# Strain wave reducer, size 25, ratio 120

**Who needs it and why**
- Builders of robot arms and humanoids want one joint's gearing and main bearing as a single unit.
- They supply the motor, brake, encoders and housing.
- We expect to make 3,000 a year.

**Performance**
- Ratio 120:1 in one strain wave stage. The output may turn against the input.
- 67 Nm rated output torque at 2,000 rpm input, and 304 Nm momentary.
- The unit alone carries the joint's tilting moment, 258 Nm.
- Backlash of 20 arcsec or less.
- Life of 8,000 hours at rated load.

**Size and mass**
- 42 mm long at most, over everything that stands out.
- 1.5 kg at most.

**Interfaces, fixed by customers' joints**
- Fixed side, front: 85 mm pilot, h6. Sixteen M4 bolts on a 77 mm circle, put in from the front.
- Output side, rear: 110 mm pilot, h7. Twelve M4 bolts on a 102 mm circle, passing right through the output member.
- Input: 14 mm motor shaft with a 5 mm key to DIN 6885. The shaft runs in its own bearings, and centres and axially holds our input member.
- Four M4 threads on a 32 mm circle in the input member, one in line with the key.

**Environment**
- The unit works inside a joint housing that covers both end faces.
- The main bearing must keep its grease in and dust out where the two sides turn against each other.

**Delivery**
- The unit arrives assembled, greased and tested, and stays together in handling before it is bolted in.

## Design

**What the ratings mean inside the unit**

I start with forces. At 70% efficiency the motor must give 67 / 120 / 0.7 = 0.80 Nm at rated load and 3.6 Nm at 304 Nm. The life target is 8,000 h x 60 x 2,000 rpm = 0.96 thousand million input turns. A strain wave rim bends twice a turn, so the flexible part must stay below its endurance limit. At a tooth radius of 31.5 mm, 20 arcsec is only 0.003 mm, so the teeth can have practically no play.

**Which way the flexspline opens**

The flexspline can be a cup, with its floor turned inward, or a top hat, with its diaphragm turned outward. The output bolts sit on 102 mm. A cup would need a ring of screws inside its own bore and a separate plate reaching out to that circle. On a 40 mm screw circle, 304 Nm is 15.2 kN of tangential force; on 102 mm it is 6.0 kN. The top hat carries the torque straight to the host's bolts with no extra joint, so I take it.

**Teeth**

A ratio of 120 with two teeth of difference gives 240 on the flexspline and 242 on the circular spline. The two zones of mesh then lie opposite each other. A 63 mm pitch circle gives a module of 0.2625. The cam moves the rim 0.27 out at the long axis and 0.27 in at the short one. That is slightly more than the module, so the flanks press by about 0.002 and take up the play.

The teeth are low arcs, 0.22 above the pitch circle and 0.28 below. At the long axis they stand 0.45 deep in mesh; at the short axis the tips clear by 0.09. The barrel bends as a cone, so the teeth move about 0.20 at the rear of the band and 0.32 at the rim. Straight teeth would load up at the rim. I let the flexspline's teeth sink by 0.07 toward the rim and the circular spline's fall back by 0.07 toward the rear, which keeps the load over the balls.

**A wall thin enough to live**

Barrel and diaphragm are 0.4 thick. At 304 Nm the barrel's shear stress is 304,000 / (2π x 30.85² x 0.4) = 127 N/mm². Over the balls the rim under the teeth is 0.57 thick, and bending it oval costs 210,000 x 0.285 x 3 x 0.27 / 30.9² = 51 N/mm² before the notch effect of the roots.

The knee between barrel and diaphragm is worse. I estimate 220 N/mm² reversed there, against an endurance limit of about 435 for ground steel at 40 HRC. Bending stress grows with thickness, so a 0.8 wall would use up that margin. The knee has an inner radius of 1 mm.

The flexspline is 42CrMo4. A forged top hat is turned, drilled, tapped and toothed while its wall is still thick, then quenched and tempered to 40 HRC and ground thin. The tooth tool needs a run-out, so the band ends in a 1.5 ramp down to a barrel that lies below the tooth roots. The circular spline is a ring cast in ductile iron, with its teeth broached right through and then relieved.

**Tilting moment in one row**

Two rows of balls as large as my rollers would add about 7 mm and 0.3 kg of steel to a unit of 1.20 kg, which uses up the whole 1.5 kg limit. One row of crossed rollers takes load in every direction. I use 38 rollers of 6.35 x 6.15 on an 85 mm circle, each lying across the last. With about 5.3 mm of effective contact, the static rating by ISO 76 is 38 kN. The moment is equivalent to 2 x 258,000 / 85 = 6.1 kN, a factor of 6.

A split ring would let the rollers in easily, but its preload would then depend on how the customer tightens the bolts. I keep both rings whole and feed the rollers through a 9 mm hole in the inner ring. There the hole leaves the 110 mm pilot unbroken. A tilted roller measures at most 8.84 across its corners, so it passes. A plug carrying the missing stretch of raceway closes the hole. The heaviest roller bears about 0.9 kN and pushes the plug back with 0.64 kN. The 2 mm dowel that holds the plug sees 640 / 6.28 = 102 N/mm² in double shear.

Both rings and the plug are 100Cr6. The rings are forged, turned and drilled soft, and the inner one is tapped. Only the raceways are induction hardened, so the threads stay tough. The plug is pinned in before the raceway is finally ground, so the two surfaces run flush. Moulded PA6 spacers keep neighbouring rollers apart, since their touching surfaces would rub in opposite directions. The whole train has 1.7 mm of play.

**Input**

The host's shaft centres the input, so a rigid cam with a 14 H7 bore and keyway is enough. A floating coupling would forgive a crooked shaft, but it would add pieces and a joint that can wear loose. The cam is C45, turned from bar, with bore and oval finished in one holding so that they share an axis. A bought flexible ball bearing, 45.2 x 61.3 x 9 with 23 balls, is pressed on with 0.02 of interference. I estimate 0.6 kN of grip against 0.25 kN of axial thrust.

**Joints and seals**

Four M3 screws at each end hold the splines to their bearing rings in handling. Those of the rear joint go in from the front too, with their heads sunk in the outer ring. Heads at the rear would stand 3 mm out of the seat and need four pockets in the host's output plate. These screws end 0.4 short of the seat, which leaves them 2.7 of thread in the 3.3 flange, or 2.35 with the shortest screw, about the 2.4 of a standard M3 nut. The host's M4 bolts carry the torque. Class 12.9 bolts at 5.4 Nm clamp with about 6.7 kN each. At a friction of 0.15, sixteen on 77 mm hold 620 Nm and twelve on 102 mm hold 615 Nm.

A bought 84 x 94 x 5 lip seal closes the turning gap at the front. O-rings close the two fixed joints, squeezed by 20% and 23%. No cable or hose passes through, as the motor shaft fills the bore.

**Putting it together**

1. Both rings stand on a stepped nest with their raceways level. Rollers and spacers go in by turns, then grease, plug and dowel. Once the drag is right, the ring is staked over the dowel.
2. The oil seal goes in from the front. The rear O-ring and the flexspline, greased inside and out, follow from the rear. The flexspline's screws go in from the front.
3. The cam with its bearing goes in from the toothed end and makes the flexspline oval.
4. The circular spline comes last, over its O-ring. From the open front the fitter can see that both zones of mesh lie opposite each other. Then come the front screws and the wave bearing's grease.

For service the order reverses. An M2.5 thread draws the plug, so rollers of another grade can restore the preload.

**Check against the brief**

- Ratio 120:1: met, with the output turning against the input.
- 67 and 304 Nm: barrel and bolted joints hold by the sums above, with 127 N/mm² against a shear yield of about 640 at 40 HRC, and 615 Nm of grip. Tooth load is an estimate, about 57 N/mm on the worst tooth at 304 Nm. Root stress and the torque at which teeth skip must be worked out before release. To be tested.
- 258 Nm tilting: met for static load, with a factor of 6. The plug has 0.02 of play in its hole, so smooth running over it under load is to be tested.
- Backlash of 20 arcsec: to be tested. It depends on matching the splines and wave generator as sets.
- 8,000 hours: to be tested. The wave bearing and the knee decide it; the bearing's rating life is to be worked out first.
- Length of 42 mm: met, 34 between the end faces, and nothing stands out beyond them.
- Mass of 1.5 kg: met at 1.20 kg by the model's volumes, below my working figure of 1.31 kg; to be weighed.
- Interfaces: met, with pilots of 85 h6 and 110 h7, sixteen M4 holes on 77 and twelve on 102, a 14 H7 bore with a 5 mm keyway, and four M4 threads on 32, one in line with the key. No screw stands out of the rear seat, so the customers' joints stay as they are.
- Grease and dust: a lip seal and two O-rings are in place, but the mesh is open at the front; leakage and dust to be tested, and a front shield added if either gets through.
- Supplied as one unit: eight M3 screws hold the two sides. Only the grip of the bent rim holds the cam and its bearing until the host's shaft is in, so handling is to be tested.
- Supplied tested: not shown. Only the bearing's drag is checked in assembly; a final run with a backlash check must be laid down.
- Supplied greased: the inside of the barrel gets a brushed coat 0.4 thick, about 1.3 g, as a bare one would leave that job to the customer. The model doesn't show this coat. The amount, and whether it stays in at the open rear in transit, are to be tested.
- 3,000 a year: the processes suit it; not costed.

Some weak spots remain. The rigid cam relies on the host's shaft: I estimate that 0.028 off centre leaves the tips only 0.01 of clearance. This stays open: the fits of pilot and bore must be added up, and customers asked how true their shafts run. The gear can be driven backward, so the joint needs a brake.

design.py (build123d, millimetres) builds the pieces and their assembly, and ends with product, the parts list, where each made piece names the folder of its shop programs. Its other words: bodies: what moves as one, the first standing still; joins: how the copies of a body hold; joints: a tree, each at 0 in the pose drawn; flexible: thin and springy; couples: gears, screws, belts and cables; order: each copy with the way it comes from, and how far; show: about six seconds of the product at work; stands: false if it is held, hung or bolted down; mounted: what a wall, door or bench holds; set: formed after fitting; hosted: borne by the machine named in part_of; bends: pressed aside as the other moves; part_of: the larger machine; in_place: wound, tied or threaded where it sits; yearly: how many are made in a year; spec: the ratings, loads, sizes and flows of such a product; aside: pushed off its place meanwhile; tolerances: datums, sizes and fits that matter, by piece.

FILE: design.py
"""Strain wave reducer, size 25, ratio 120: open top-hat unit with a keyed cam and a crossed roller bearing."""

from math import cos, pi, radians, sin, sqrt, tan

from build123d import *


# Ratings in N m: at 2000 rpm in, momentary, and the main bearing's tilting moment
RATED_NM, MOMENTARY_NM, TILT_NM, EFFICIENCY = 67, 304, 258, 0.7

# Mounting faces
BODY_D = 110                    # pilot h7, flange and outer ring alike
OUTER_PCD, OUTER_HOLES = 102, 12
INNER_PCD, INNER_HOLES = 77, 16
BOLT_HOLE = 4.5                 # ISO 273 medium, for the host's M4 bolts
BOLT_D, BOLT_PITCH = 4, 0.7
EDGE, LEAD, BREAK = 0.5, 0.3, 0.2  # chamfers: of pilots, of small seats, of other edges
DRILL_POINT = 140

# Retaining screws, ISO 4762 M3. Those of the rear joint go in from the front too, so that the rear seat stays flat
SCREWS, SCREW_D, SCREW_PITCH, SCREW_HOLE, SCREW_CHAMFER = 4, 3, 0.5, 3.4, 0.3
HEAD_D, HEAD_H, SOCKET_AF, SOCKET_DEPTH, SOCKET_SINK_D = 5.5, 3, 2.5, 1.65, 3.1
FRONT_SCREW_L, REAR_SCREW_L = 10, 16
OUTER_COUNTERBORE_H = 5.6       # in the outer ring: the screws end 0.4 short of the rear seat, more than their length may vary
SCREW_THREAD, SCREW_DRILLED = 6, 7.5

# Gearing: each turn of the cam moves the splines apart by the difference in teeth
FLEX_TEETH, CIRCULAR_TEETH = 240, 242
RATIO = FLEX_TEETH / (CIRCULAR_TEETH - FLEX_TEETH)
PITCH_D = 63                    # of the flexspline
MODULE = PITCH_D / FLEX_TEETH
WAVE = 0.27                     # in the plane of the balls the teeth move so far out at the long axis, and in at the short one
# Both splines have arc teeth: a round tip, short straight flanks and a full round root. The wave is a little over the module, so the
# flanks press by 0.002 and there is no backlash. A quarter of the teeth bear, and the tips pass each other by 0.04 or more
ADDENDUM, DEDENDUM, FLANK_ANGLE = 0.22, 0.28, 12
FLEX_TIP_D, CIRCULAR_TIP_D = PITCH_D + 2 * ADDENDUM, MODULE * CIRCULAR_TEETH - 2 * ADDENDUM
TOPPING = 0.05                  # the tools cut the tips too, and take so much off the blanks
# The barrel flexes as a cone from the diaphragm: the teeth move 0.2 at their rear end and 0.32 at the rim. So from the plane of the balls
# the flexspline's teeth sink toward its rim, and the circular spline's fall back toward its rear, and the load lies over the bearing
FRONT_RELIEF, REAR_RELIEF = 0.07, 0.07
FLEX_LEAD, CIRCULAR_LEAD = 0.4, 0.7  # chamfers on the tooth ends that meet in assembly

# Flexspline
FLANGE_T, RECESS_D, RECESS_R = 3.3, 88, 1
FLEX_L, FLEX_BORE = 33.7, 61.3
WALL, KNEE_R = 0.4, 1           # barrel and diaphragm, and the inner radius between them
BAND_W, BAND_RAMP = 11.5, 1.5   # tooth band and its run-out into the barrel
PILOT_D, PILOT_H, PILOT_PLAY = 90, 0.8, 0.01  # the diaphragm stands on a step, which centres the flange in the outer ring
DIAPHRAGM_Z = FLANGE_T + PILOT_H  # its front face

# Circular spline
CIRCULAR_D, CIRCULAR_T = 85, 10  # pilot h6
SPIGOT_D, SPIGOT_H = 68, 2.5
COUNTERBORE_D, COUNTERBORE_H = 6, 3.7

# Crossed roller bearing, 67 x 110 x 20.7
OUTER_H, BOLT_SINK = 18.7, 0.6
INNER_D, INNER_BORE, INNER_H, INNER_GAP = 84, 67, 19.2, 0.7  # the gap is the diaphragm's room to flex by 0.1
BOLT_THREAD, BOLT_DRILLED = 7, 9.2
ROLLER_PCD, ROLLERS, ROLLER_D, ROLLER_L = 85, 38, 6.35, 6.15  # quarter-inch rollers: 38 kN static by ISO 76
RING_GAP, LIP_W = 0.5, 0.9      # between the rings' lips, and the width of the inner ring's front lip
OUTER_BORE, LIP_D = ROLLER_PCD + RING_GAP, ROLLER_PCD - RING_GAP
RACE_Z = 7.5                    # roller plane above the outer ring's rear face
RACE_DEPTH = ROLLER_D / sqrt(2)  # from the pitch circle to the point of each 90 degree groove
RELIEF_R = 0.5                  # grinding relief and grease channel at that point, round so that the quench starts no crack
SEAT_PLAY, SEAT_END = 0.02, 0.3  # spigot and plug: play on the diameter; room beyond the ends of spigot and pilot
PLUG_D, PLUG_L = 9, 8.2         # closes the hole that the rollers go in by. It is ground pinned in its ring, flush with the raceway
# The pin stands midway between the plug's back and the raceway's relief, with 1.2 of steel or more all round
PIN_D, PIN_L, PIN_AT = 2, 14, (35.75, 1.7)  # ISO 2338 m6 in H7, off the plug's middle so that this goes back only as it was ground
PIN_CORE, PIN_REAMED, PIN_DRILLED = PIN_D - 0.2, 14.5, 15.2  # the pin stops at the reamed end
PIN_SUNK = PIN_REAMED - PIN_L
# The pin's fit may have play, and its hole opens toward the diaphragm: two lugs are staked over its end from the ring's soft rear face
LUG_REACH, DENT_D, DENT_H, DENT_PITCH = 0.35, 1.2, 0.3, 3.4  # each lug's reach into the hole, and the dents of the two-point punch
KNOCK_D, KNOCK_DEPTH, KNOCK_AT = 1.4, 5, (36.4, PIN_AT[1])  # clear of the O-ring's groove: a 1 mm punch drives the pin out from the front
PULL_D, PULL_PITCH, PULL_THREAD, PULL_DRILLED, PULL_Y = 2.5, 0.45, 2.5, 3.3, -1.8  # thread that the plug is drawn by
# Neighbouring rollers' axes lie 6.995 apart and a seated spacer fills 6.95: the whole train has 1.7 of play, too little for one to topple
SPACER_D, SPACER_WEB, SPACER_HOLE, SPACER_LAND = 5.4, 0.6, 1.8, 0.5
SPACER_AF = 4.2                 # across two flats between the saddles: the gate's stub stays under the rim, off the raceways
SADDLE_TURN = 45                # of each saddle from the flats
SPACER_ASIDE = 0.8              # how far the last two give way to the last roller

# Seals
SEAL_D, SEAL_H, SEAL_SUNK = 94, 5, 0.3  # radial shaft seal 84 x 94 x 5
SEAL_PRESS = 0.3                # oversize of its rubber skin, to DIN 3760
SEAL_LEAD = 1                   # length of the 27 degree lead-ins for its skin and its lip
SEAL_CORNER = 0.5               # radius at the foot of its seat, to DIN 3760
SEAL_WALL, SEAL_LIP_Z, SEAL_GRIP = 1.1, 1.5, 0.15
SEAL_CHANNEL, SEAL_CHANNEL_H, SEAL_RIBS, SEAL_RIB_W = (43.9, 46.1), 0.4, 12, 2
GARTER_D, GARTER_R = 1.2, 43.7
REAR_ORING, REAR_CORD, REAR_GROOVE_W, REAR_GROOVE_H = 92, 1.5, 2, 1.15
FRONT_ORING, FRONT_CORD, FRONT_GROOVE_W, FRONT_GROOVE_H = SPIGOT_D, 1, 1.35, 0.8

# Cam: the sizes of an oval are those of the circle with the same girth
CAM_D, CAM_W, CAM_SUNK = 45.2, 7, 1.5
CAM_PRESS = 0.02                # interference in the wave bearing: 90 MPa in its ring, 590 N of grip, half the balls' play left
SHOULDER_D, SHOULDER_H = 47.4, 1
GUARD_D, GUARD_T = 52, 1        # rear flange, which keeps the ball cage in
HUB_D, HUB_L = 22, 6
CAM_L = HUB_L + GUARD_T + SHOULDER_H + CAM_W
SHAFT_D, KEY_W, KEY_OVER = 14, 5, 16.3  # bore H7 with a DIN 6885 keyway JS9
CAM_PCD, CAM_HOLES, CAM_SINK = 32, 4, 0.4

# Flexible ball bearing, 45.2 x 61.3 x 9
WAVE_OUTER_W, WAVE_RING_T = 9, 1.35
BALLS, BALL_D = 23, 6
GROOVE_PLAY = 0.01              # at each ring, before the bearing is pressed on
BALL_R = (CAM_D + FLEX_BORE) / 4
CAGE_W, CAGE_BACK, CAGE_PRONG, POCKET_PLAY = 3.8, 4.2, 1.2, 0.1

# Grease
GREASE_DIP = 0.05               # in the wave bearing it lies so far under the tops of the balls
GREASE_FILM = 0.15              # the rollers sweep it so far off the raceways
COAT_T = 0.4                    # on the outside of the flexspline's barrel

# Heights: the unit lies on the flexspline's rear face
FLEX_Z = 0
OUTER_Z = FLEX_Z + FLANGE_T
INNER_Z = FLEX_Z + DIAPHRAGM_Z + INNER_GAP
ROLLER_Z = OUTER_Z + RACE_Z
SEAL_Z = OUTER_Z + OUTER_H - SEAL_SUNK - SEAL_H
CIRCULAR_Z = INNER_Z + INNER_H
TOP_Z = CIRCULAR_Z + CIRCULAR_T
CAM_Z = TOP_Z - CAM_SUNK - CAM_L
BALL_Z = TOP_Z - CAM_SUNK - CAM_W / 2

# Along each spline's teeth, from the straight end to the relieved one: (z in the piece, radial shift)
FLEX_LINE = [(FLEX_L - BAND_W - BAND_RAMP, 0), (BALL_Z - FLEX_Z, 0), (FLEX_L, -FRONT_RELIEF)]
CIRCULAR_LINE = [(CIRCULAR_T, 0), (BALL_Z - CIRCULAR_Z, 0), (-SPIGOT_H, REAR_RELIEF)]

# Angles about the axis: of the first rear screw, the first front screw, the keyway, the seal's first rib, and the first ball from the keyway
OUTER_TURN, INNER_TURN, CAM_TURN, SEAL_TURN, BALL_TURN = 45, 20, 63, -2, 10
OUTER_FIRST, INNER_FIRST = 180 / OUTER_HOLES, 180 / INNER_HOLES  # the screws lie midway between bolt holes
PLUG_TURN = 180 / SCREWS        # the loading hole lies midway between two screws
LOADING, ROLLER_STEP = INNER_TURN + PLUG_TURN, 360 / ROLLERS


def blind_thread(d, pitch, depth, drilled):
    """The room of a blind tapped hole, from z = 0 down: chamfer, thread, core hole and drill point."""
    core = (d - pitch) / 2
    with BuildPart() as hole:
        with BuildSketch(Plane.XZ):
            Polygon((0, 0), (0, -drilled - core / tan(radians(DRILL_POINT / 2))), (core, -drilled), (core, -depth), (d / 2, -depth), (d / 2, -BREAK), (d / 2 + BREAK, 0), align=None)
        revolve(axis=Axis.Z)
    return hole.part


def through_hole(d, length, rear, front):
    """The room of a hole from z = 0 to length, with a chamfer at each mouth."""
    with BuildPart() as hole:
        with BuildSketch(Plane.XZ):
            Polygon((0, 0), (d / 2 + rear, 0), (d / 2, rear), (d / 2, length - front), (d / 2 + front, length), (0, length), align=None)
        revolve(axis=Axis.Z)
    return hole.part


def corners(sketch, *points):
    """The corners of a section that lie at these (r, z)."""
    return [min(sketch.vertices(), key=lambda v: (v.X - r) ** 2 + (v.Y - z) ** 2) for r, z in points]


def race(face_d, z):
    """The flanks of a 90 degree raceway in a face of that diameter, as (r, z): lower lip, the two ends at the relief, upper lip."""
    way = 1 if face_d > ROLLER_PCD else -1
    point = ROLLER_PCD / 2 + way * RACE_DEPTH
    lower = [(face_d / 2, abs(point - face_d / 2)), (point - way * RELIEF_R, RELIEF_R)]
    return [(r, z - h) for r, h in lower] + [(r, z + h) for r, h in reversed(lower)]


def oval_arcs(count):
    """The oval r + WAVE cos 2a as tangent arcs of equal angle: the centre, the radius less r, and the start angle of each."""
    span = 2 * pi / count
    once, thrice = cos(span / 2), sin(span) / (2 * sin(1.5 * span))
    swing = WAVE / (once + thrice - 1)
    centre = lambda a: (swing * (thrice * cos(3 * a) + once * cos(a)), swing * (thrice * sin(3 * a) - once * sin(a)))
    return [(centre(k * span), -swing * cos(2 * k * span), (k - 0.5) * 360 / count) for k in range(count)]


OVAL_ARCS = oval_arcs(24)
OVAL_SPAN = 360 / len(OVAL_ARCS)


def on_oval(r, angle):
    """Where the point of a ring of radius r at this angle lies, once the ring is bent over the cam."""
    span = radians(OVAL_SPAN)
    run = (radians(angle) * r + (r + OVAL_ARCS[0][1]) * span / 2) % (2 * pi * r)
    for (x, y), step, start in OVAL_ARCS:
        if run <= (r + step) * span + 1e-9:
            turn = radians(start) + run / (r + step)
            return x + (r + step) * cos(turn), y + (r + step) * sin(turn)
        run -= (r + step) * span


def oval_ring(section):
    """A ring of this (r, z) section, bent over the cam."""
    with BuildPart() as ring:
        for (x, y), step, start in OVAL_ARCS:
            out = Vector(1, 0, 0).rotate(Axis.Z, start)
            with BuildSketch(Plane(Vector(x, y) + out * step, x_dir=out, z_dir=out.cross(Vector(0, 0, 1)))):
                add(section)
            revolve(axis=Axis((x, y, 0), (0, 0, 1)), revolution_arc=OVAL_SPAN)
    return ring.part


def polar(r, angle):
    return r * cos(angle), r * sin(angle)


def tooth_arcs(teeth, outward, inward, turn, shift, points):
    """The arcs of a toothed outline, each as so many points: by turns one outside and one inside the pitch circle, the first at turn degrees."""
    pitch_r, flank, arcs = MODULE * teeth / 2, radians(FLANK_ANGLE), []
    for k in range(2 * teeth):
        way, height = (-1, inward) if k % 2 else (1, outward)
        radius = (pi * MODULE / 4 - height * tan(flank)) / (1 / cos(flank) - tan(flank))
        around = [polar(radius, (pi / 2 - flank) * (2 * n / (points - 1) - 1)) for n in range(points)]
        arcs.append([polar(pitch_r + shift + way * (height - radius + u), radians(turn) + k * pi / teeth + v / pitch_r) for u, v in around])
    return arcs


def flex_arcs(shift=0, points=3):
    """The flexspline's teeth, one of them at each end of the cam's long axis."""
    return tooth_arcs(FLEX_TEETH, ADDENDUM, DEDENDUM, CAM_TURN - OUTER_TURN, shift, points)


def circular_arcs(shift=0, points=3):
    """The circular spline's toothed bore, with a space on the flexspline's tooth at each end of the cam's long axis."""
    return tooth_arcs(CIRCULAR_TEETH, DEDENDUM, ADDENDUM, CAM_TURN - INNER_TURN, shift, points)


def toothed(arcs):
    """The face inside these arcs and the straight flanks between them."""
    return Face(Wire([edge for arc, after in zip(arcs, arcs[1:] + arcs[:1]) for edge in (Edge.make_three_point_arc(*arc), Edge.make_line(arc[-1], after[0]))]))


def make_flexspline():
    """Teeth, barrel, diaphragm and flange in one piece. z = 0 is the rear face."""
    # Round as it comes off the machines, so it is drawn WAVE into the oval bearing that bends it into mesh
    bore, barrel, blank, rim, recess = FLEX_BORE / 2, FLEX_BORE / 2 + WALL, FLEX_TIP_D / 2 + TOPPING, BODY_D / 2, RECESS_D / 2
    floor, band, pilot = DIAPHRAGM_Z - WALL, FLEX_L - BAND_W, (PILOT_D - PILOT_PLAY) / 2
    with BuildPart() as flexspline:
        with BuildSketch(Plane.XZ) as section:
            Polygon((recess, 0), (rim, 0), (rim, FLANGE_T), (pilot, FLANGE_T), (pilot, DIAPHRAGM_Z), (barrel, DIAPHRAGM_Z),
                    (barrel, band - BAND_RAMP), (blank, band), (blank, FLEX_L), (bore, FLEX_L), (bore, floor), (recess, floor), align=None)
            fillet(corners(section, (barrel, DIAPHRAGM_Z)), KNEE_R)
            fillet(corners(section, (bore, floor)), KNEE_R + WALL)
            fillet(corners(section, (recess, floor)), RECESS_R)
            chamfer(corners(section, (rim, 0)), EDGE)
            chamfer(corners(section, (blank, FLEX_L)), FLEX_LEAD)
            chamfer(corners(section, (recess, 0), (rim, FLANGE_T), (pilot, DIAPHRAGM_Z), (bore, FLEX_L)), BREAK)
        revolve(axis=Axis.Z)
        with PolarLocations(OUTER_PCD / 2, OUTER_HOLES, OUTER_FIRST):
            add(through_hole(BOLT_HOLE, FLANGE_T, BREAK, BREAK), mode=Mode.SUBTRACT)
        with PolarLocations(OUTER_PCD / 2, SCREWS):
            add(through_hole(SCREW_D, FLANGE_T, BREAK, BREAK), mode=Mode.SUBTRACT)  # threads
        with BuildPart(mode=Mode.SUBTRACT):
            with BuildSketch(Plane.XY.offset(FLEX_L)):
                Circle(blank + 1)
            extrude(amount=-BAND_W - BAND_RAMP)
            loft([Pos(Z=z) * toothed(flex_arcs(shift)) for z, shift in FLEX_LINE], ruled=True, mode=Mode.SUBTRACT)
    return flexspline.part


def make_circular_spline():
    """Rigid ring with inner teeth through flange and spigot. z = 0 is the face that lies on the inner ring."""
    rim, spigot, bore = CIRCULAR_D / 2, (SPIGOT_D - SEAT_PLAY) / 2, CIRCULAR_TIP_D / 2 - TOPPING
    with BuildPart() as spline:
        with BuildSketch(Plane.XZ) as section:
            Polygon((bore, -SPIGOT_H), (spigot, -SPIGOT_H), (spigot, 0), (rim, 0), (rim, CIRCULAR_T), (bore, CIRCULAR_T), align=None)
            chamfer(corners(section, (spigot, -SPIGOT_H), (rim, 0), (rim, CIRCULAR_T)), EDGE)
            chamfer(corners(section, (bore, -SPIGOT_H)), CIRCULAR_LEAD)
        revolve(axis=Axis.Z)
        with PolarLocations(INNER_PCD / 2, INNER_HOLES, INNER_FIRST):
            add(through_hole(BOLT_HOLE, CIRCULAR_T, BREAK, BREAK), mode=Mode.SUBTRACT)
        with Locations((0, 0, CIRCULAR_T)), PolarLocations(INNER_PCD / 2, SCREWS):
            CounterBoreHole(SCREW_HOLE / 2, COUNTERBORE_D / 2, COUNTERBORE_H)
        loft([Pos(Z=z) * toothed(circular_arcs(shift)) for z, shift in CIRCULAR_LINE], ruled=True, mode=Mode.SUBTRACT)
    return spline.part


def make_outer_ring():
    """The body: outer raceway, seal seat in front, the flexspline's seat and an O-ring groove behind. z = 0 is the rear face."""
    rim, bore, seal, seal_floor = BODY_D / 2, OUTER_BORE / 2, SEAL_D / 2, SEAL_Z - OUTER_Z
    raceway, seat, seat_floor = race(OUTER_BORE, RACE_Z), PILOT_D / 2, PILOT_H + SEAT_END
    with BuildPart() as ring:
        with BuildSketch(Plane.XZ) as section:
            Polygon((bore, seat_floor), (seat, seat_floor), (seat, 0), (rim, 0), (rim, OUTER_H), (seal + EDGE, OUTER_H), (seal, OUTER_H - SEAL_LEAD), (seal, seal_floor),
                    (bore, seal_floor), *reversed(raceway), align=None)
            chamfer(corners(section, (rim, 0), (rim, OUTER_H)), EDGE)
            chamfer(corners(section, (bore, seal_floor), (bore, seat_floor)), BREAK)
            chamfer(corners(section, (seat, 0)), LEAD)
            fillet(corners(section, (seal, seal_floor)), SEAL_CORNER)
            with Locations((raceway[1][0], RACE_Z)):
                Circle(RELIEF_R, mode=Mode.SUBTRACT)
            with Locations(((REAR_ORING + REAR_CORD) / 2, 0)):
                Rectangle(REAR_GROOVE_W, 2 * REAR_GROOVE_H, mode=Mode.SUBTRACT)
        revolve(axis=Axis.Z)
        with PolarLocations(OUTER_PCD / 2, OUTER_HOLES, OUTER_FIRST):
            add(through_hole(BOLT_HOLE, OUTER_H, BREAK, BOLT_SINK), mode=Mode.SUBTRACT)
        with Locations((0, 0, OUTER_H)), PolarLocations(OUTER_PCD / 2, SCREWS):
            CounterBoreHole(SCREW_HOLE / 2, COUNTERBORE_D / 2, OUTER_COUNTERBORE_H)
    return ring.part


def make_inner_ring(staked=True):
    """Inner raceway, seal land, the circular spline's seat and threads, and the loading hole on +x. z = 0 is the rear face."""
    rim, bore, seat, groove = INNER_D / 2, INNER_BORE / 2, SPIGOT_D / 2, SPIGOT_D / 2 + FRONT_GROOVE_W
    groove_floor, seat_floor, race_z = INNER_H - FRONT_GROOVE_H, INNER_H - SPIGOT_H - SEAT_END, ROLLER_Z - INNER_Z
    lip, raceway = LIP_D / 2, race(LIP_D, race_z)
    lip_top, pin_core = raceway[-1][1] + LIP_W, PIN_CORE / 2
    with BuildPart() as ring:
        with BuildSketch(Plane.XZ) as section:
            Polygon((bore, 0), (lip, 0), *raceway, (lip, lip_top), (rim, lip_top), (rim, INNER_H - SEAL_LEAD), (rim - EDGE, INNER_H),
                    (groove, INNER_H), (groove, groove_floor), (seat, groove_floor), (seat, seat_floor), (bore, seat_floor), align=None)
            chamfer(corners(section, (bore, 0)), EDGE)
            chamfer(corners(section, (lip, 0), (seat, groove_floor)), LEAD)
            with Locations((raceway[1][0], race_z)):
                Circle(RELIEF_R, mode=Mode.SUBTRACT)
        revolve(axis=Axis.Z)
        with Locations((0, 0, INNER_H)):
            with PolarLocations(INNER_PCD / 2, INNER_HOLES, INNER_FIRST):
                add(blind_thread(BOLT_D, BOLT_PITCH, BOLT_THREAD, BOLT_DRILLED), mode=Mode.SUBTRACT)
            with PolarLocations(INNER_PCD / 2, SCREWS, -PLUG_TURN):
                add(blind_thread(SCREW_D, SCREW_PITCH, SCREW_THREAD, SCREW_DRILLED), mode=Mode.SUBTRACT)
        with BuildSketch(Plane.YZ):
            with Locations((0, race_z)):
                Circle(PLUG_D / 2)
        extrude(amount=lip + 1, mode=Mode.SUBTRACT)
        with Locations(Pos(bore + LEAD, 0, race_z) * Rot(Y=-90)):
            Cone(PLUG_D / 2, PLUG_D / 2 + 1, 1, align=(Align.CENTER, Align.CENTER, Align.MIN), mode=Mode.SUBTRACT)  # lead-in for rollers and plug
        with Locations(Pos(*PIN_AT) * Rot(X=180)):
            CounterSinkHole(PIN_D / 2, PIN_D / 2 + BREAK, PIN_REAMED, 90)
            Hole(pin_core, PIN_DRILLED)
        with Locations((*PIN_AT, PIN_DRILLED)):
            Cone(pin_core, 0, pin_core / tan(radians(DRILL_POINT / 2)), align=(Align.CENTER, Align.CENTER, Align.MIN), mode=Mode.SUBTRACT)
        with Locations((*KNOCK_AT, INNER_H)):
            Hole(KNOCK_D / 2, KNOCK_DEPTH)
        if staked:
            with BuildSketch(Plane.XY.offset(BREAK)), Locations(PIN_AT):
                Circle(PIN_D / 2)
                Rectangle(2 * PIN_D, PIN_D - 2 * LUG_REACH, mode=Mode.SUBTRACT)
            extrude(amount=PIN_SUNK - BREAK)
            with Locations(PIN_AT), GridLocations(0, DENT_PITCH, 1, 2):
                Cone(DENT_D / 2, 0, DENT_H, align=(Align.CENTER, Align.CENTER, Align.MIN), mode=Mode.SUBTRACT)
    return ring.part


def make_loading_plug():
    """Carries the missing stretch of the inner raceway. Its axis is x; the origin is the middle of the roller circle."""
    vee = race(LIP_D, 0)
    with BuildPart() as plug:
        with BuildSketch(Plane.YZ.offset(INNER_BORE / 2)):
            Circle((PLUG_D - SEAT_PLAY) / 2)
        extrude(amount=PLUG_L)
        chamfer(plug.faces().sort_by(Axis.X)[-1].edges(), LEAD)
        with BuildSketch(Plane.XZ):
            Polygon(*vee, align=None)
            with Locations((vee[1][0], 0)):
                Circle(RELIEF_R)
        revolve(axis=Axis.Z, mode=Mode.SUBTRACT)
        with Locations(PIN_AT):
            Cylinder(PIN_D / 2, 2 * PLUG_D, mode=Mode.SUBTRACT)
        with Locations((INNER_BORE / 2, PULL_Y)):
            add(blind_thread(PULL_D, PULL_PITCH, PULL_THREAD, PULL_DRILLED), rotation=(0, -90, 0), mode=Mode.SUBTRACT)
    return plug.part


def make_roller_spacer():
    """A disc with a saddle in each face, one across the other, a grease hole and two flats. Its axis z lies along the roller circle."""
    with BuildPart() as spacer:
        with BuildSketch():
            Circle(SPACER_D / 2)
            Rectangle(SPACER_AF, 2 * SPACER_D, mode=Mode.INTERSECT)
        extrude(amount=SPACER_WEB / 2 + SPACER_LAND, both=True)
        for way in (1, -1):
            with Locations(Pos(Z=way * (SPACER_WEB + ROLLER_D) / 2) * Rot(Z=way * SADDLE_TURN)):
                Cylinder(ROLLER_D / 2, 2 * SPACER_D, rotation=(0, 90, 0), mode=Mode.SUBTRACT)
        Hole(SPACER_HOLE / 2)
    return spacer.part


def roller_place(k):
    """In the plane of the rollers, from the loading hole on. Each roller lies across the last."""
    return Rot(Z=k * ROLLER_STEP) * Pos(X=ROLLER_PCD / 2) * Rot(Y=45 + 90 * k)


def spacer_place(k):
    """Seated between roller k and the next, where their axes come closest."""
    first, second = (Axis(roller_place(n).position, Plane(roller_place(n)).z_dir) for n in (k, k + 1))
    across = first.direction.cross(second.direction).normalized()
    start = first.intersect(Plane(second.position, z_dir=across.cross(second.direction)))
    gap = across * across.dot(second.position - start)
    return Plane(start + gap / 2, x_dir=first.direction, z_dir=gap).location * Rot(Z=SADDLE_TURN)


def make_cam():
    """Rigid oval plug with its long axis and keyway on +x. z = 0 is the end of the hub."""
    hub, guard, shoulder, seat_z = HUB_D / 2, GUARD_D / 2, SHOULDER_D / 2, CAM_L - CAM_W
    with BuildPart() as cam:
        with BuildSketch(Plane.XZ) as section:
            Polygon((0, 0), (hub, 0), (hub, HUB_L), (guard, HUB_L), (guard, HUB_L + GUARD_T), (shoulder, HUB_L + GUARD_T), (shoulder, seat_z), (0, seat_z), align=None)
            chamfer(corners(section, (hub, 0), (guard, HUB_L)), BREAK)
            fillet(corners(section, (hub, HUB_L)), EDGE)
        revolve(axis=Axis.Z)
        with BuildSketch(Plane.XY.offset(seat_z)):
            with BuildLine():
                for centre, step, start in OVAL_ARCS:
                    CenterArc(centre, (CAM_D + CAM_PRESS) / 2 + step, start, OVAL_SPAN)
            make_face()
        extrude(amount=CAM_W)
        chamfer(cam.faces().sort_by(Axis.Z)[-1].edges(), CAM_SINK)
        add(through_hole(SHAFT_D, CAM_L, LEAD, LEAD), mode=Mode.SUBTRACT)
        Box(KEY_OVER - SHAFT_D / 2, KEY_W, CAM_L, align=(Align.MIN, Align.CENTER, Align.MIN), mode=Mode.SUBTRACT)
        with Locations((0, 0, HUB_L)), PolarLocations(CAM_PCD / 2, CAM_HOLES):
            add(through_hole(BOLT_D, CAM_L - HUB_L, CAM_SINK, CAM_SINK), mode=Mode.SUBTRACT)
    return cam.part


def wave_ring(r, width):
    """A thin ring of the wave bearing from radius r outward, with its ball groove. z = 0 is the plane of the balls."""
    with BuildSketch() as section:
        with Locations((r + WAVE_RING_T / 2, 0)):
            Rectangle(WAVE_RING_T, width)
        chamfer(section.vertices(), BREAK)
        with Locations((BALL_R, 0)):
            Circle(BALL_D / 2 + GROOVE_PLAY, mode=Mode.SUBTRACT)
    return oval_ring(section.sketch)


def make_wave_inner_ring():
    return wave_ring(CAM_D / 2, CAM_W)


def make_wave_outer_ring():
    return wave_ring(FLEX_BORE / 2 - WAVE_RING_T, WAVE_OUTER_W)


BALL_PLACES = [on_oval(BALL_R, BALL_TURN + 360 * k / BALLS) for k in range(BALLS)]


def make_wave_ball():
    with BuildPart() as ball:
        Sphere(BALL_D / 2)
    return ball.part


def make_wave_cage():
    """Crown cage: a closed back toward the diaphragm, and prongs that snap over the balls."""
    with BuildSketch() as section:
        with Locations((BALL_R, -CAGE_BACK)):
            Rectangle(CAGE_W, CAGE_BACK + CAGE_PRONG, align=(Align.CENTER, Align.MIN))
    with BuildPart() as cage:
        add(oval_ring(section.sketch))
        with Locations(*BALL_PLACES):
            Sphere((BALL_D + POCKET_PLAY) / 2, mode=Mode.SUBTRACT)
    return cage.part


def make_grease():
    """The fill in the front of the wave bearing and in its grooves, with the tops of the balls just showing."""
    inner, outer, low, high = CAM_D / 2 + WAVE_RING_T, FLEX_BORE / 2 - WAVE_RING_T, CAM_W / 2, WAVE_OUTER_W / 2
    groove = BALL_D / 2 + GROOVE_PLAY
    mouth = sqrt(groove ** 2 - (outer - BALL_R) ** 2)
    with BuildSketch() as section:
        with BuildLine():
            Polyline((inner, low), (inner - BREAK, low), (inner, low - BREAK), (inner, mouth), (BALL_R - groove, 0),
                     (BALL_R + groove, 0), (outer, mouth), (outer, high - BREAK), (outer + BREAK, high), (outer, high))
            ThreePointArc((outer, high), (BALL_R, BALL_D / 2 - GREASE_DIP), (inner, low))
        make_face()
        with Locations((BALL_R, 0)):
            Rectangle(CAGE_W, 2 * CAGE_PRONG, mode=Mode.SUBTRACT)
    with BuildPart() as grease:
        add(oval_ring(section.sketch))
        with Locations(*BALL_PLACES):
            Sphere(BALL_D / 2, mode=Mode.SUBTRACT)
    return grease.part


def make_raceway_grease():
    """The pack between the rollers and in both reliefs. z = 0 is the plane of the rollers."""
    side, relief = ROLLER_D - 2 * GREASE_FILM, RACE_DEPTH - RELIEF_R
    with BuildPart() as grease:
        with BuildSketch(Plane.XZ.rotated((0, 0, ROLLER_STEP / 2))), Locations((ROLLER_PCD / 2, 0)):
            Rectangle(side, side, rotation=45)
            with Locations((relief, 0), (-relief, 0)):
                Circle(RELIEF_R)
        revolve(axis=Axis.Z)
        with Locations(*map(roller_place, range(ROLLERS))):
            add(make_roller(), mode=Mode.SUBTRACT)
        with Locations(*map(spacer_place, range(ROLLERS))):
            Cylinder(SPACER_D / 2, SPACER_WEB + 2 * SPACER_LAND, mode=Mode.SUBTRACT)
    return grease.part


def make_tooth_grease():
    """The coat on the barrel, from the knee to the teeth. z = 0 is the flexspline's rear face."""
    barrel, knee, band = FLEX_BORE / 2 + WALL, DIAPHRAGM_Z + KNEE_R, FLEX_L - BAND_W
    with BuildPart() as grease:
        with BuildSketch(Plane.XZ):
            Polygon((barrel, knee), (barrel + COAT_T, knee), (barrel + COAT_T, band - BAND_RAMP), (barrel, band - BAND_RAMP), align=None)
        revolve(axis=Axis.Z)
    return grease.part


def make_oil_seal():
    """Rubber-covered case, sprung lip toward the rollers, dust lip and ribbed channel in front. z = 0 is the open side."""
    shaft, rim, web = INNER_D / 2, (SEAL_D + SEAL_PRESS) / 2, SEAL_H - SEAL_WALL - SEAL_CHANNEL_H
    with BuildPart() as seal:
        with BuildSketch(Plane.XZ) as section:
            Polygon((rim - SEAL_WALL, 0), (rim, 0), (rim, SEAL_H), (shaft + SEAL_WALL, SEAL_H), (shaft, SEAL_H - BREAK), (shaft, SEAL_H - EDGE), (shaft + EDGE, web), (shaft - SEAL_GRIP, SEAL_LIP_Z),
                    (shaft + EDGE, EDGE), (GARTER_R, EDGE), (GARTER_R, web), (rim - SEAL_WALL, web), align=None)
            chamfer(corners(section, (rim, 0)), EDGE)
            chamfer(corners(section, (rim, SEAL_H)), BREAK)
            with Locations((GARTER_R, SEAL_LIP_Z)):
                Circle(GARTER_D / 2, mode=Mode.SUBTRACT)
        revolve(axis=Axis.Z)
        with BuildSketch(Plane.XY.offset(SEAL_H)):
            Circle(SEAL_CHANNEL[1])
            Circle(SEAL_CHANNEL[0], mode=Mode.SUBTRACT)
            with PolarLocations(sum(SEAL_CHANNEL) / 2, SEAL_RIBS):
                Rectangle(SEAL_H, SEAL_RIB_W, mode=Mode.SUBTRACT)
        extrude(amount=-SEAL_CHANNEL_H, mode=Mode.SUBTRACT)
    return seal.part


def make_torus(r, cord):
    with BuildPart() as ring:
        Torus(r, cord / 2)
    return ring.part


def make_roller():
    with BuildPart() as roller:
        Cylinder(ROLLER_D / 2, ROLLER_L)
        chamfer(roller.edges().filter_by(GeomType.CIRCLE), BREAK)
    return roller.part


def make_plug_pin():
    with BuildPart() as pin:
        Cylinder(PIN_D / 2, PIN_L, align=(Align.CENTER, Align.CENTER, Align.MIN))
        chamfer(pin.edges().filter_by(GeomType.CIRCLE), BREAK)
    return pin.part


def make_screw(length):
    with BuildPart() as screw:
        with BuildSketch(Plane.XZ) as section:
            Polygon((0, -length), (SCREW_D / 2, -length), (SCREW_D / 2, 0), (HEAD_D / 2, 0), (HEAD_D / 2, HEAD_H), (0, HEAD_H), align=None)
            chamfer(corners(section, (SCREW_D / 2, -length)), SCREW_CHAMFER)
            fillet(corners(section, (HEAD_D / 2, HEAD_H)), EDGE)
        revolve(axis=Axis.Z)
        with BuildSketch(Plane.XY.offset(HEAD_H)):
            RegularPolygon(SOCKET_AF / 2, 6, major_radius=False)
        extrude(amount=-SOCKET_DEPTH, mode=Mode.SUBTRACT)
        with Locations((0, 0, HEAD_H)):
            CounterSinkHole(SOCKET_AF / 2 - BREAK, SOCKET_SINK_D / 2, SOCKET_DEPTH, 120)
    return screw.part


if __name__ == "__main__":
    outer_at, inner_at, wave_at = Rot(Z=OUTER_TURN), Rot(Z=INNER_TURN), Pos(Z=BALL_Z) * Rot(Z=CAM_TURN)
    race_at = Pos(Z=ROLLER_Z) * Rot(Z=LOADING)
    roller, spacer, ball = make_roller(), make_roller_spacer(), make_wave_ball()
    front_screw, rear_screw = make_screw(FRONT_SCREW_L), make_screw(REAR_SCREW_L)
    assembly = Compound(children=[
        Pos(Z=CIRCULAR_Z) * inner_at * make_circular_spline(),  # Circular spline-1
        Pos(Z=INNER_Z) * Rot(Z=LOADING) * make_inner_ring(),  # Inner ring-1
        race_at * make_loading_plug(),  # Loading plug-1
        Rot(Z=LOADING) * Pos(*PIN_AT, INNER_Z + PIN_SUNK) * make_plug_pin(),  # Plug pin-1
        Pos(Z=CIRCULAR_Z - FRONT_GROOVE_H / 2) * make_torus((FRONT_ORING + FRONT_CORD) / 2, FRONT_CORD),  # Front O-ring-1
        *[Pos(Z=TOP_Z - COUNTERBORE_H) * inner_at * place * front_screw for place in PolarLocations(INNER_PCD / 2, SCREWS)],  # Front screw
        Pos(Z=FLEX_Z) * outer_at * make_flexspline(),  # Flexspline-1
        Pos(Z=OUTER_Z) * outer_at * make_outer_ring(),  # Outer ring-1
        Pos(Z=OUTER_Z + REAR_GROOVE_H / 2) * make_torus((REAR_ORING + REAR_CORD) / 2, REAR_CORD),  # Rear O-ring-1
        *[Pos(Z=OUTER_Z + OUTER_H - OUTER_COUNTERBORE_H) * outer_at * place * rear_screw for place in PolarLocations(OUTER_PCD / 2, SCREWS)],  # Rear screw
        Pos(Z=SEAL_Z) * Rot(Z=SEAL_TURN) * make_oil_seal(),  # Oil seal-1
        Pos(Z=SEAL_Z + SEAL_LIP_Z) * make_torus(GARTER_R, GARTER_D),  # Seal garter-1
        *[race_at * roller_place(k) * roller for k in range(ROLLERS)],  # Roller
        *[race_at * spacer_place(k) * spacer for k in range(ROLLERS)],  # Roller spacer
        race_at * make_raceway_grease(),  # Raceway grease-1
        Pos(Z=FLEX_Z) * make_tooth_grease(),  # Tooth grease-1
        Pos(Z=CAM_Z) * Rot(Z=CAM_TURN) * make_cam(),  # Cam-1
        wave_at * make_wave_inner_ring(),  # Wave bearing inner ring-1
        wave_at * make_wave_outer_ring(),  # Wave bearing outer ring-1
        wave_at * make_wave_cage(),  # Wave bearing cage-1
        *[wave_at * Pos(*place) * ball for place in BALL_PLACES],  # Wave bearing ball
        wave_at * make_grease(),  # Grease-1
    ])


def copies(name, count):
    return [f"{name}-{k + 1}" for k in range(count)]


UP, DOWN = [0, 0, 1], [0, 0, -1]
INWARD = [-v for v in polar(1, radians(LOADING))] + [0]
WAVE_BEARING = "flexible ball bearing 45.2 x 61.3 x 9"
GREASE = {"bought": "lithium soap gear grease", "material": "grease", "finish": "#e8e428 plastic"}
OIL_SEAL = "radial shaft seal 84 x 94 x 5 NBR"
wave_bearing = ["Wave bearing inner ring-1", "Wave bearing outer ring-1", "Wave bearing cage-1", *copies("Wave bearing ball", BALLS)]


def load(steps):
    """A roller (whole steps) or spacer (half steps) goes in through the loading hole and is pushed so far round the raceway."""
    copy = f"{'Roller spacer' if steps % 1 else 'Roller'}-{int(steps % ROLLERS) + 1}"
    return {"put": [copy], "from": INWARD, "travel": 20, **({"turn": {"at": [0, 0, ROLLER_Z], "axis": UP, "angle": -steps * ROLLER_STEP}} if steps else {})}


product = {
    "name": "Strain wave reducer, size 25, ratio 120",
    "yearly": 3000,
    "part_of": "robot joint",
    "pieces": {
        "Flexspline": {"folder": "flexspline", "material": "alloy steel 42CrMo4", "finish": "steel", "flexible": True},
        "Circular spline": {"folder": "circular_spline", "material": "ductile iron", "finish": "steel"},
        "Outer ring": {"folder": "outer_ring", "material": "bearing steel 100Cr6", "finish": "bright steel"},
        "Inner ring": {"folder": "inner_ring", "material": "bearing steel 100Cr6", "finish": "bright steel", "set": True},
        "Loading plug": {"folder": "loading_plug", "material": "bearing steel 100Cr6", "finish": "steel"},
        "Roller spacer": {"folder": "roller_spacer", "material": "PA6", "finish": "green plastic"},
        "Cam": {"folder": "cam", "material": "steel C45", "finish": "bright steel"},
        # The rollers are graded in steps of 0.001 and picked for each pair of rings, which sets the preload
        "Roller": {"bought": f"cylindrical roller {ROLLER_D} x {ROLLER_L}, hardened and ground", "material": "bearing steel 100Cr6", "finish": "steel"},
        # One bought bearing. It comes round, and is drawn as the cam bends it
        "Wave bearing inner ring": {"bought": WAVE_BEARING, "material": "bearing steel 100Cr6", "finish": "steel"},
        "Wave bearing outer ring": {"bought": WAVE_BEARING, "material": "bearing steel 100Cr6", "finish": "steel"},
        "Wave bearing ball": {"bought": WAVE_BEARING, "material": "bearing steel 100Cr6", "finish": "steel"},
        "Wave bearing cage": {"bought": WAVE_BEARING, "material": "PA6-GF30", "finish": "grey plastic"},
        "Grease": {**GREASE, "grams": 1.4},
        "Raceway grease": {**GREASE, "grams": 2},
        "Tooth grease": {**GREASE, "grams": 2},
        "Oil seal": {"bought": OIL_SEAL, "material": "rubber NBR", "finish": "black rubber", "grams": 11},
        "Seal garter": {"bought": OIL_SEAL, "material": "spring steel", "finish": "steel", "grams": 1},
        "Front O-ring": {"bought": f"ORING {FRONT_ORING}x{FRONT_CORD}", "material": "rubber NBR"},
        "Rear O-ring": {"bought": f"ORING {REAR_ORING}x{REAR_CORD}", "material": "rubber NBR"},
        "Plug pin": {"bought": f"ISO2338 {PIN_D}x{PIN_L}", "finish": "steel"},
        # The screws are set with thread locker. They keep the unit together; the host's 28 bolts carry the torque
        "Front screw": {"bought": f"ISO4762 M{SCREW_D}x{FRONT_SCREW_L}", "finish": "nickel steel"},
        "Rear screw": {"bought": f"ISO4762 M{SCREW_D}x{REAR_SCREW_L}", "finish": "nickel steel"},
    },
    # The joint's housing holds the circular spline. Rollers and spacers go round at half the output's speed, and are listed with it
    # The wave bearing's outer ring stays with the flexspline and its balls go round at under half the cam's speed. Its oval travels
    # with the cam, so the whole bearing is listed there
    "bodies": {
        "housing side": ["Circular spline-1", "Inner ring-1"],
        "output": ["Flexspline-1", "Outer ring-1", "Rear O-ring-1", "Oil seal-1", "Seal garter-1", "Raceway grease-1", "Tooth grease-1",
                   *copies("Rear screw", SCREWS), *copies("Roller", ROLLERS), *copies("Roller spacer", ROLLERS)],
        "wave generator": ["Cam-1", *wave_bearing, "Grease-1"],
    },
    "joins": [["Wave bearing inner ring-1", "Cam-1", "press"], ["Oil seal-1", "Outer ring-1", "press"], ["Plug pin-1", "Inner ring-1", "press"], ["Plug pin-1", "Loading plug-1", "press"],
              ["Inner ring-1", "Plug pin-1", "stake"]],
    "tolerances": {"together": [["Inner ring", "Loading plug"]]},
    # The unit has no input bearings: the host's motor shaft centres the cam and holds it along the axis
    "joints": [
        {"name": "input", "type": "hinge", "on": "housing side", "moves": "wave generator", "at": [0, 0, BALL_Z], "axis": UP, "hosted": True},
        {"name": "output", "type": "hinge", "on": "housing side", "moves": "output", "at": [0, 0, ROLLER_Z], "axis": UP},
    ],
    # 240 teeth inside 242: one turn of the cam sets the flexspline back by 2 teeth, 3 degrees. The teeth that mesh are those of the
    # two splines; the wave bearing, named as the driver, has none and only presses them together
    "couples": [{"follows": "output", "drive": "input", "ratio": -1 / RATIO, "between": ["Flexspline-1", "Wave bearing outer ring-1"]}],
    # The wave bearing alone bends the flexspline, into the circular spline's teeth at the long axis and clear of them at the short one
    "bends": [["Flexspline-1", "Wave bearing outer ring-1"], ["Flexspline-1", "Circular spline-1"]],
    "order": [
        {"put": ["Outer ring-1"]},
        {"put": ["Inner ring-1"], "from": UP, "travel": 30},  # onto the stepped nest that holds both rings with their raceways level
        *[load(half / 2) for half in sorted(range(1 - ROLLERS, ROLLERS + 1), key=abs, reverse=True) if half],
        # The slack of the whole train opens the last two spacers for the last roller
        {**load(0), "aside": {"Roller spacer-1": [*polar(SPACER_ASIDE, radians(LOADING + 90)), 0], f"Roller spacer-{ROLLERS}": [*polar(SPACER_ASIDE, radians(LOADING - 90)), 0]}},
        {"put": ["Raceway grease-1"], "in_place": "poured"},  # pumped in through the loading hole while the outer ring is turned
        {"put": ["Loading plug-1"], "from": INWARD, "travel": 15},
        {"put": ["Plug pin-1"], "from": DOWN, "travel": 20},  # staked once the bearing's drag is right
        {"put": ["Oil seal-1", "Seal garter-1"], "from": UP, "travel": 15},
        {"put": ["Rear O-ring-1"], "from": DOWN, "travel": 10},
        # The grease is brushed on the barrel, inside and out, and into the teeth. Only the coat on the outside of the barrel is drawn
        {"group": "flexspline", "steps": [{"put": ["Flexspline-1"]}, {"put": ["Tooth grease-1"], "in_place": "poured"}]},
        {"put": ["@flexspline"], "from": DOWN, "travel": 40},
        {"put": copies("Rear screw", SCREWS), "from": UP, "travel": 25},
        # The two splines and the wave generator are a matched set. The wave generator goes in first, down to a post in the nest, and makes
        # the flexspline oval. The circular spline then finds both zones of mesh from the open front, and the inner ring is turned to its holes
        {"group": "wave generator", "steps": [{"put": ["Cam-1"]}, {"put": wave_bearing, "from": UP, "travel": 15}]},
        {"put": ["@wave generator"], "from": UP, "travel": 25},
        {"put": ["Front O-ring-1"], "from": UP, "travel": 15},
        {"put": ["Circular spline-1"], "from": UP, "travel": 15},
        {"put": copies("Front screw", SCREWS), "from": UP, "travel": 20},
        {"put": ["Grease-1"], "in_place": "poured"},  # dosed from a nozzle
    ],
    "show": [{"move": {"input": 360}, "seconds": 1.5, "steady": True}, {"move": {"input": 7200}, "seconds": 4.5, "steady": True}],
    "stands": False,
    "mounted": ["Circular spline-1"],
    "spec": {
        "size": [BODY_D, BODY_D, TOP_Z],
        "grams": 1310,
        "mates": [["Outer ring-1", f"PCD {OUTER_PCD}"], ["Flexspline-1", f"PCD {OUTER_PCD}"], ["Circular spline-1", f"PCD {INNER_PCD}"], ["Cam-1", f"PCD {CAM_PCD}"]],
        "work": [{"drive": "input", "by": "motor", "out": "output", "travel": 360 / RATIO, "newtons": RATED_NM * 1000, "rated": round(RATED_NM * 1000 / RATIO / EFFICIENCY)}],
        "loads": [{"joint": "output", "newton_metres": MOMENTARY_NM},
                  {"on": "Outer ring-1", "newtons": round(TILT_NM * 1000 / (OUTER_PCD / 2)), "way": DOWN, "at": [OUTER_PCD / 2, 0, OUTER_Z + OUTER_H]}],
    },
}
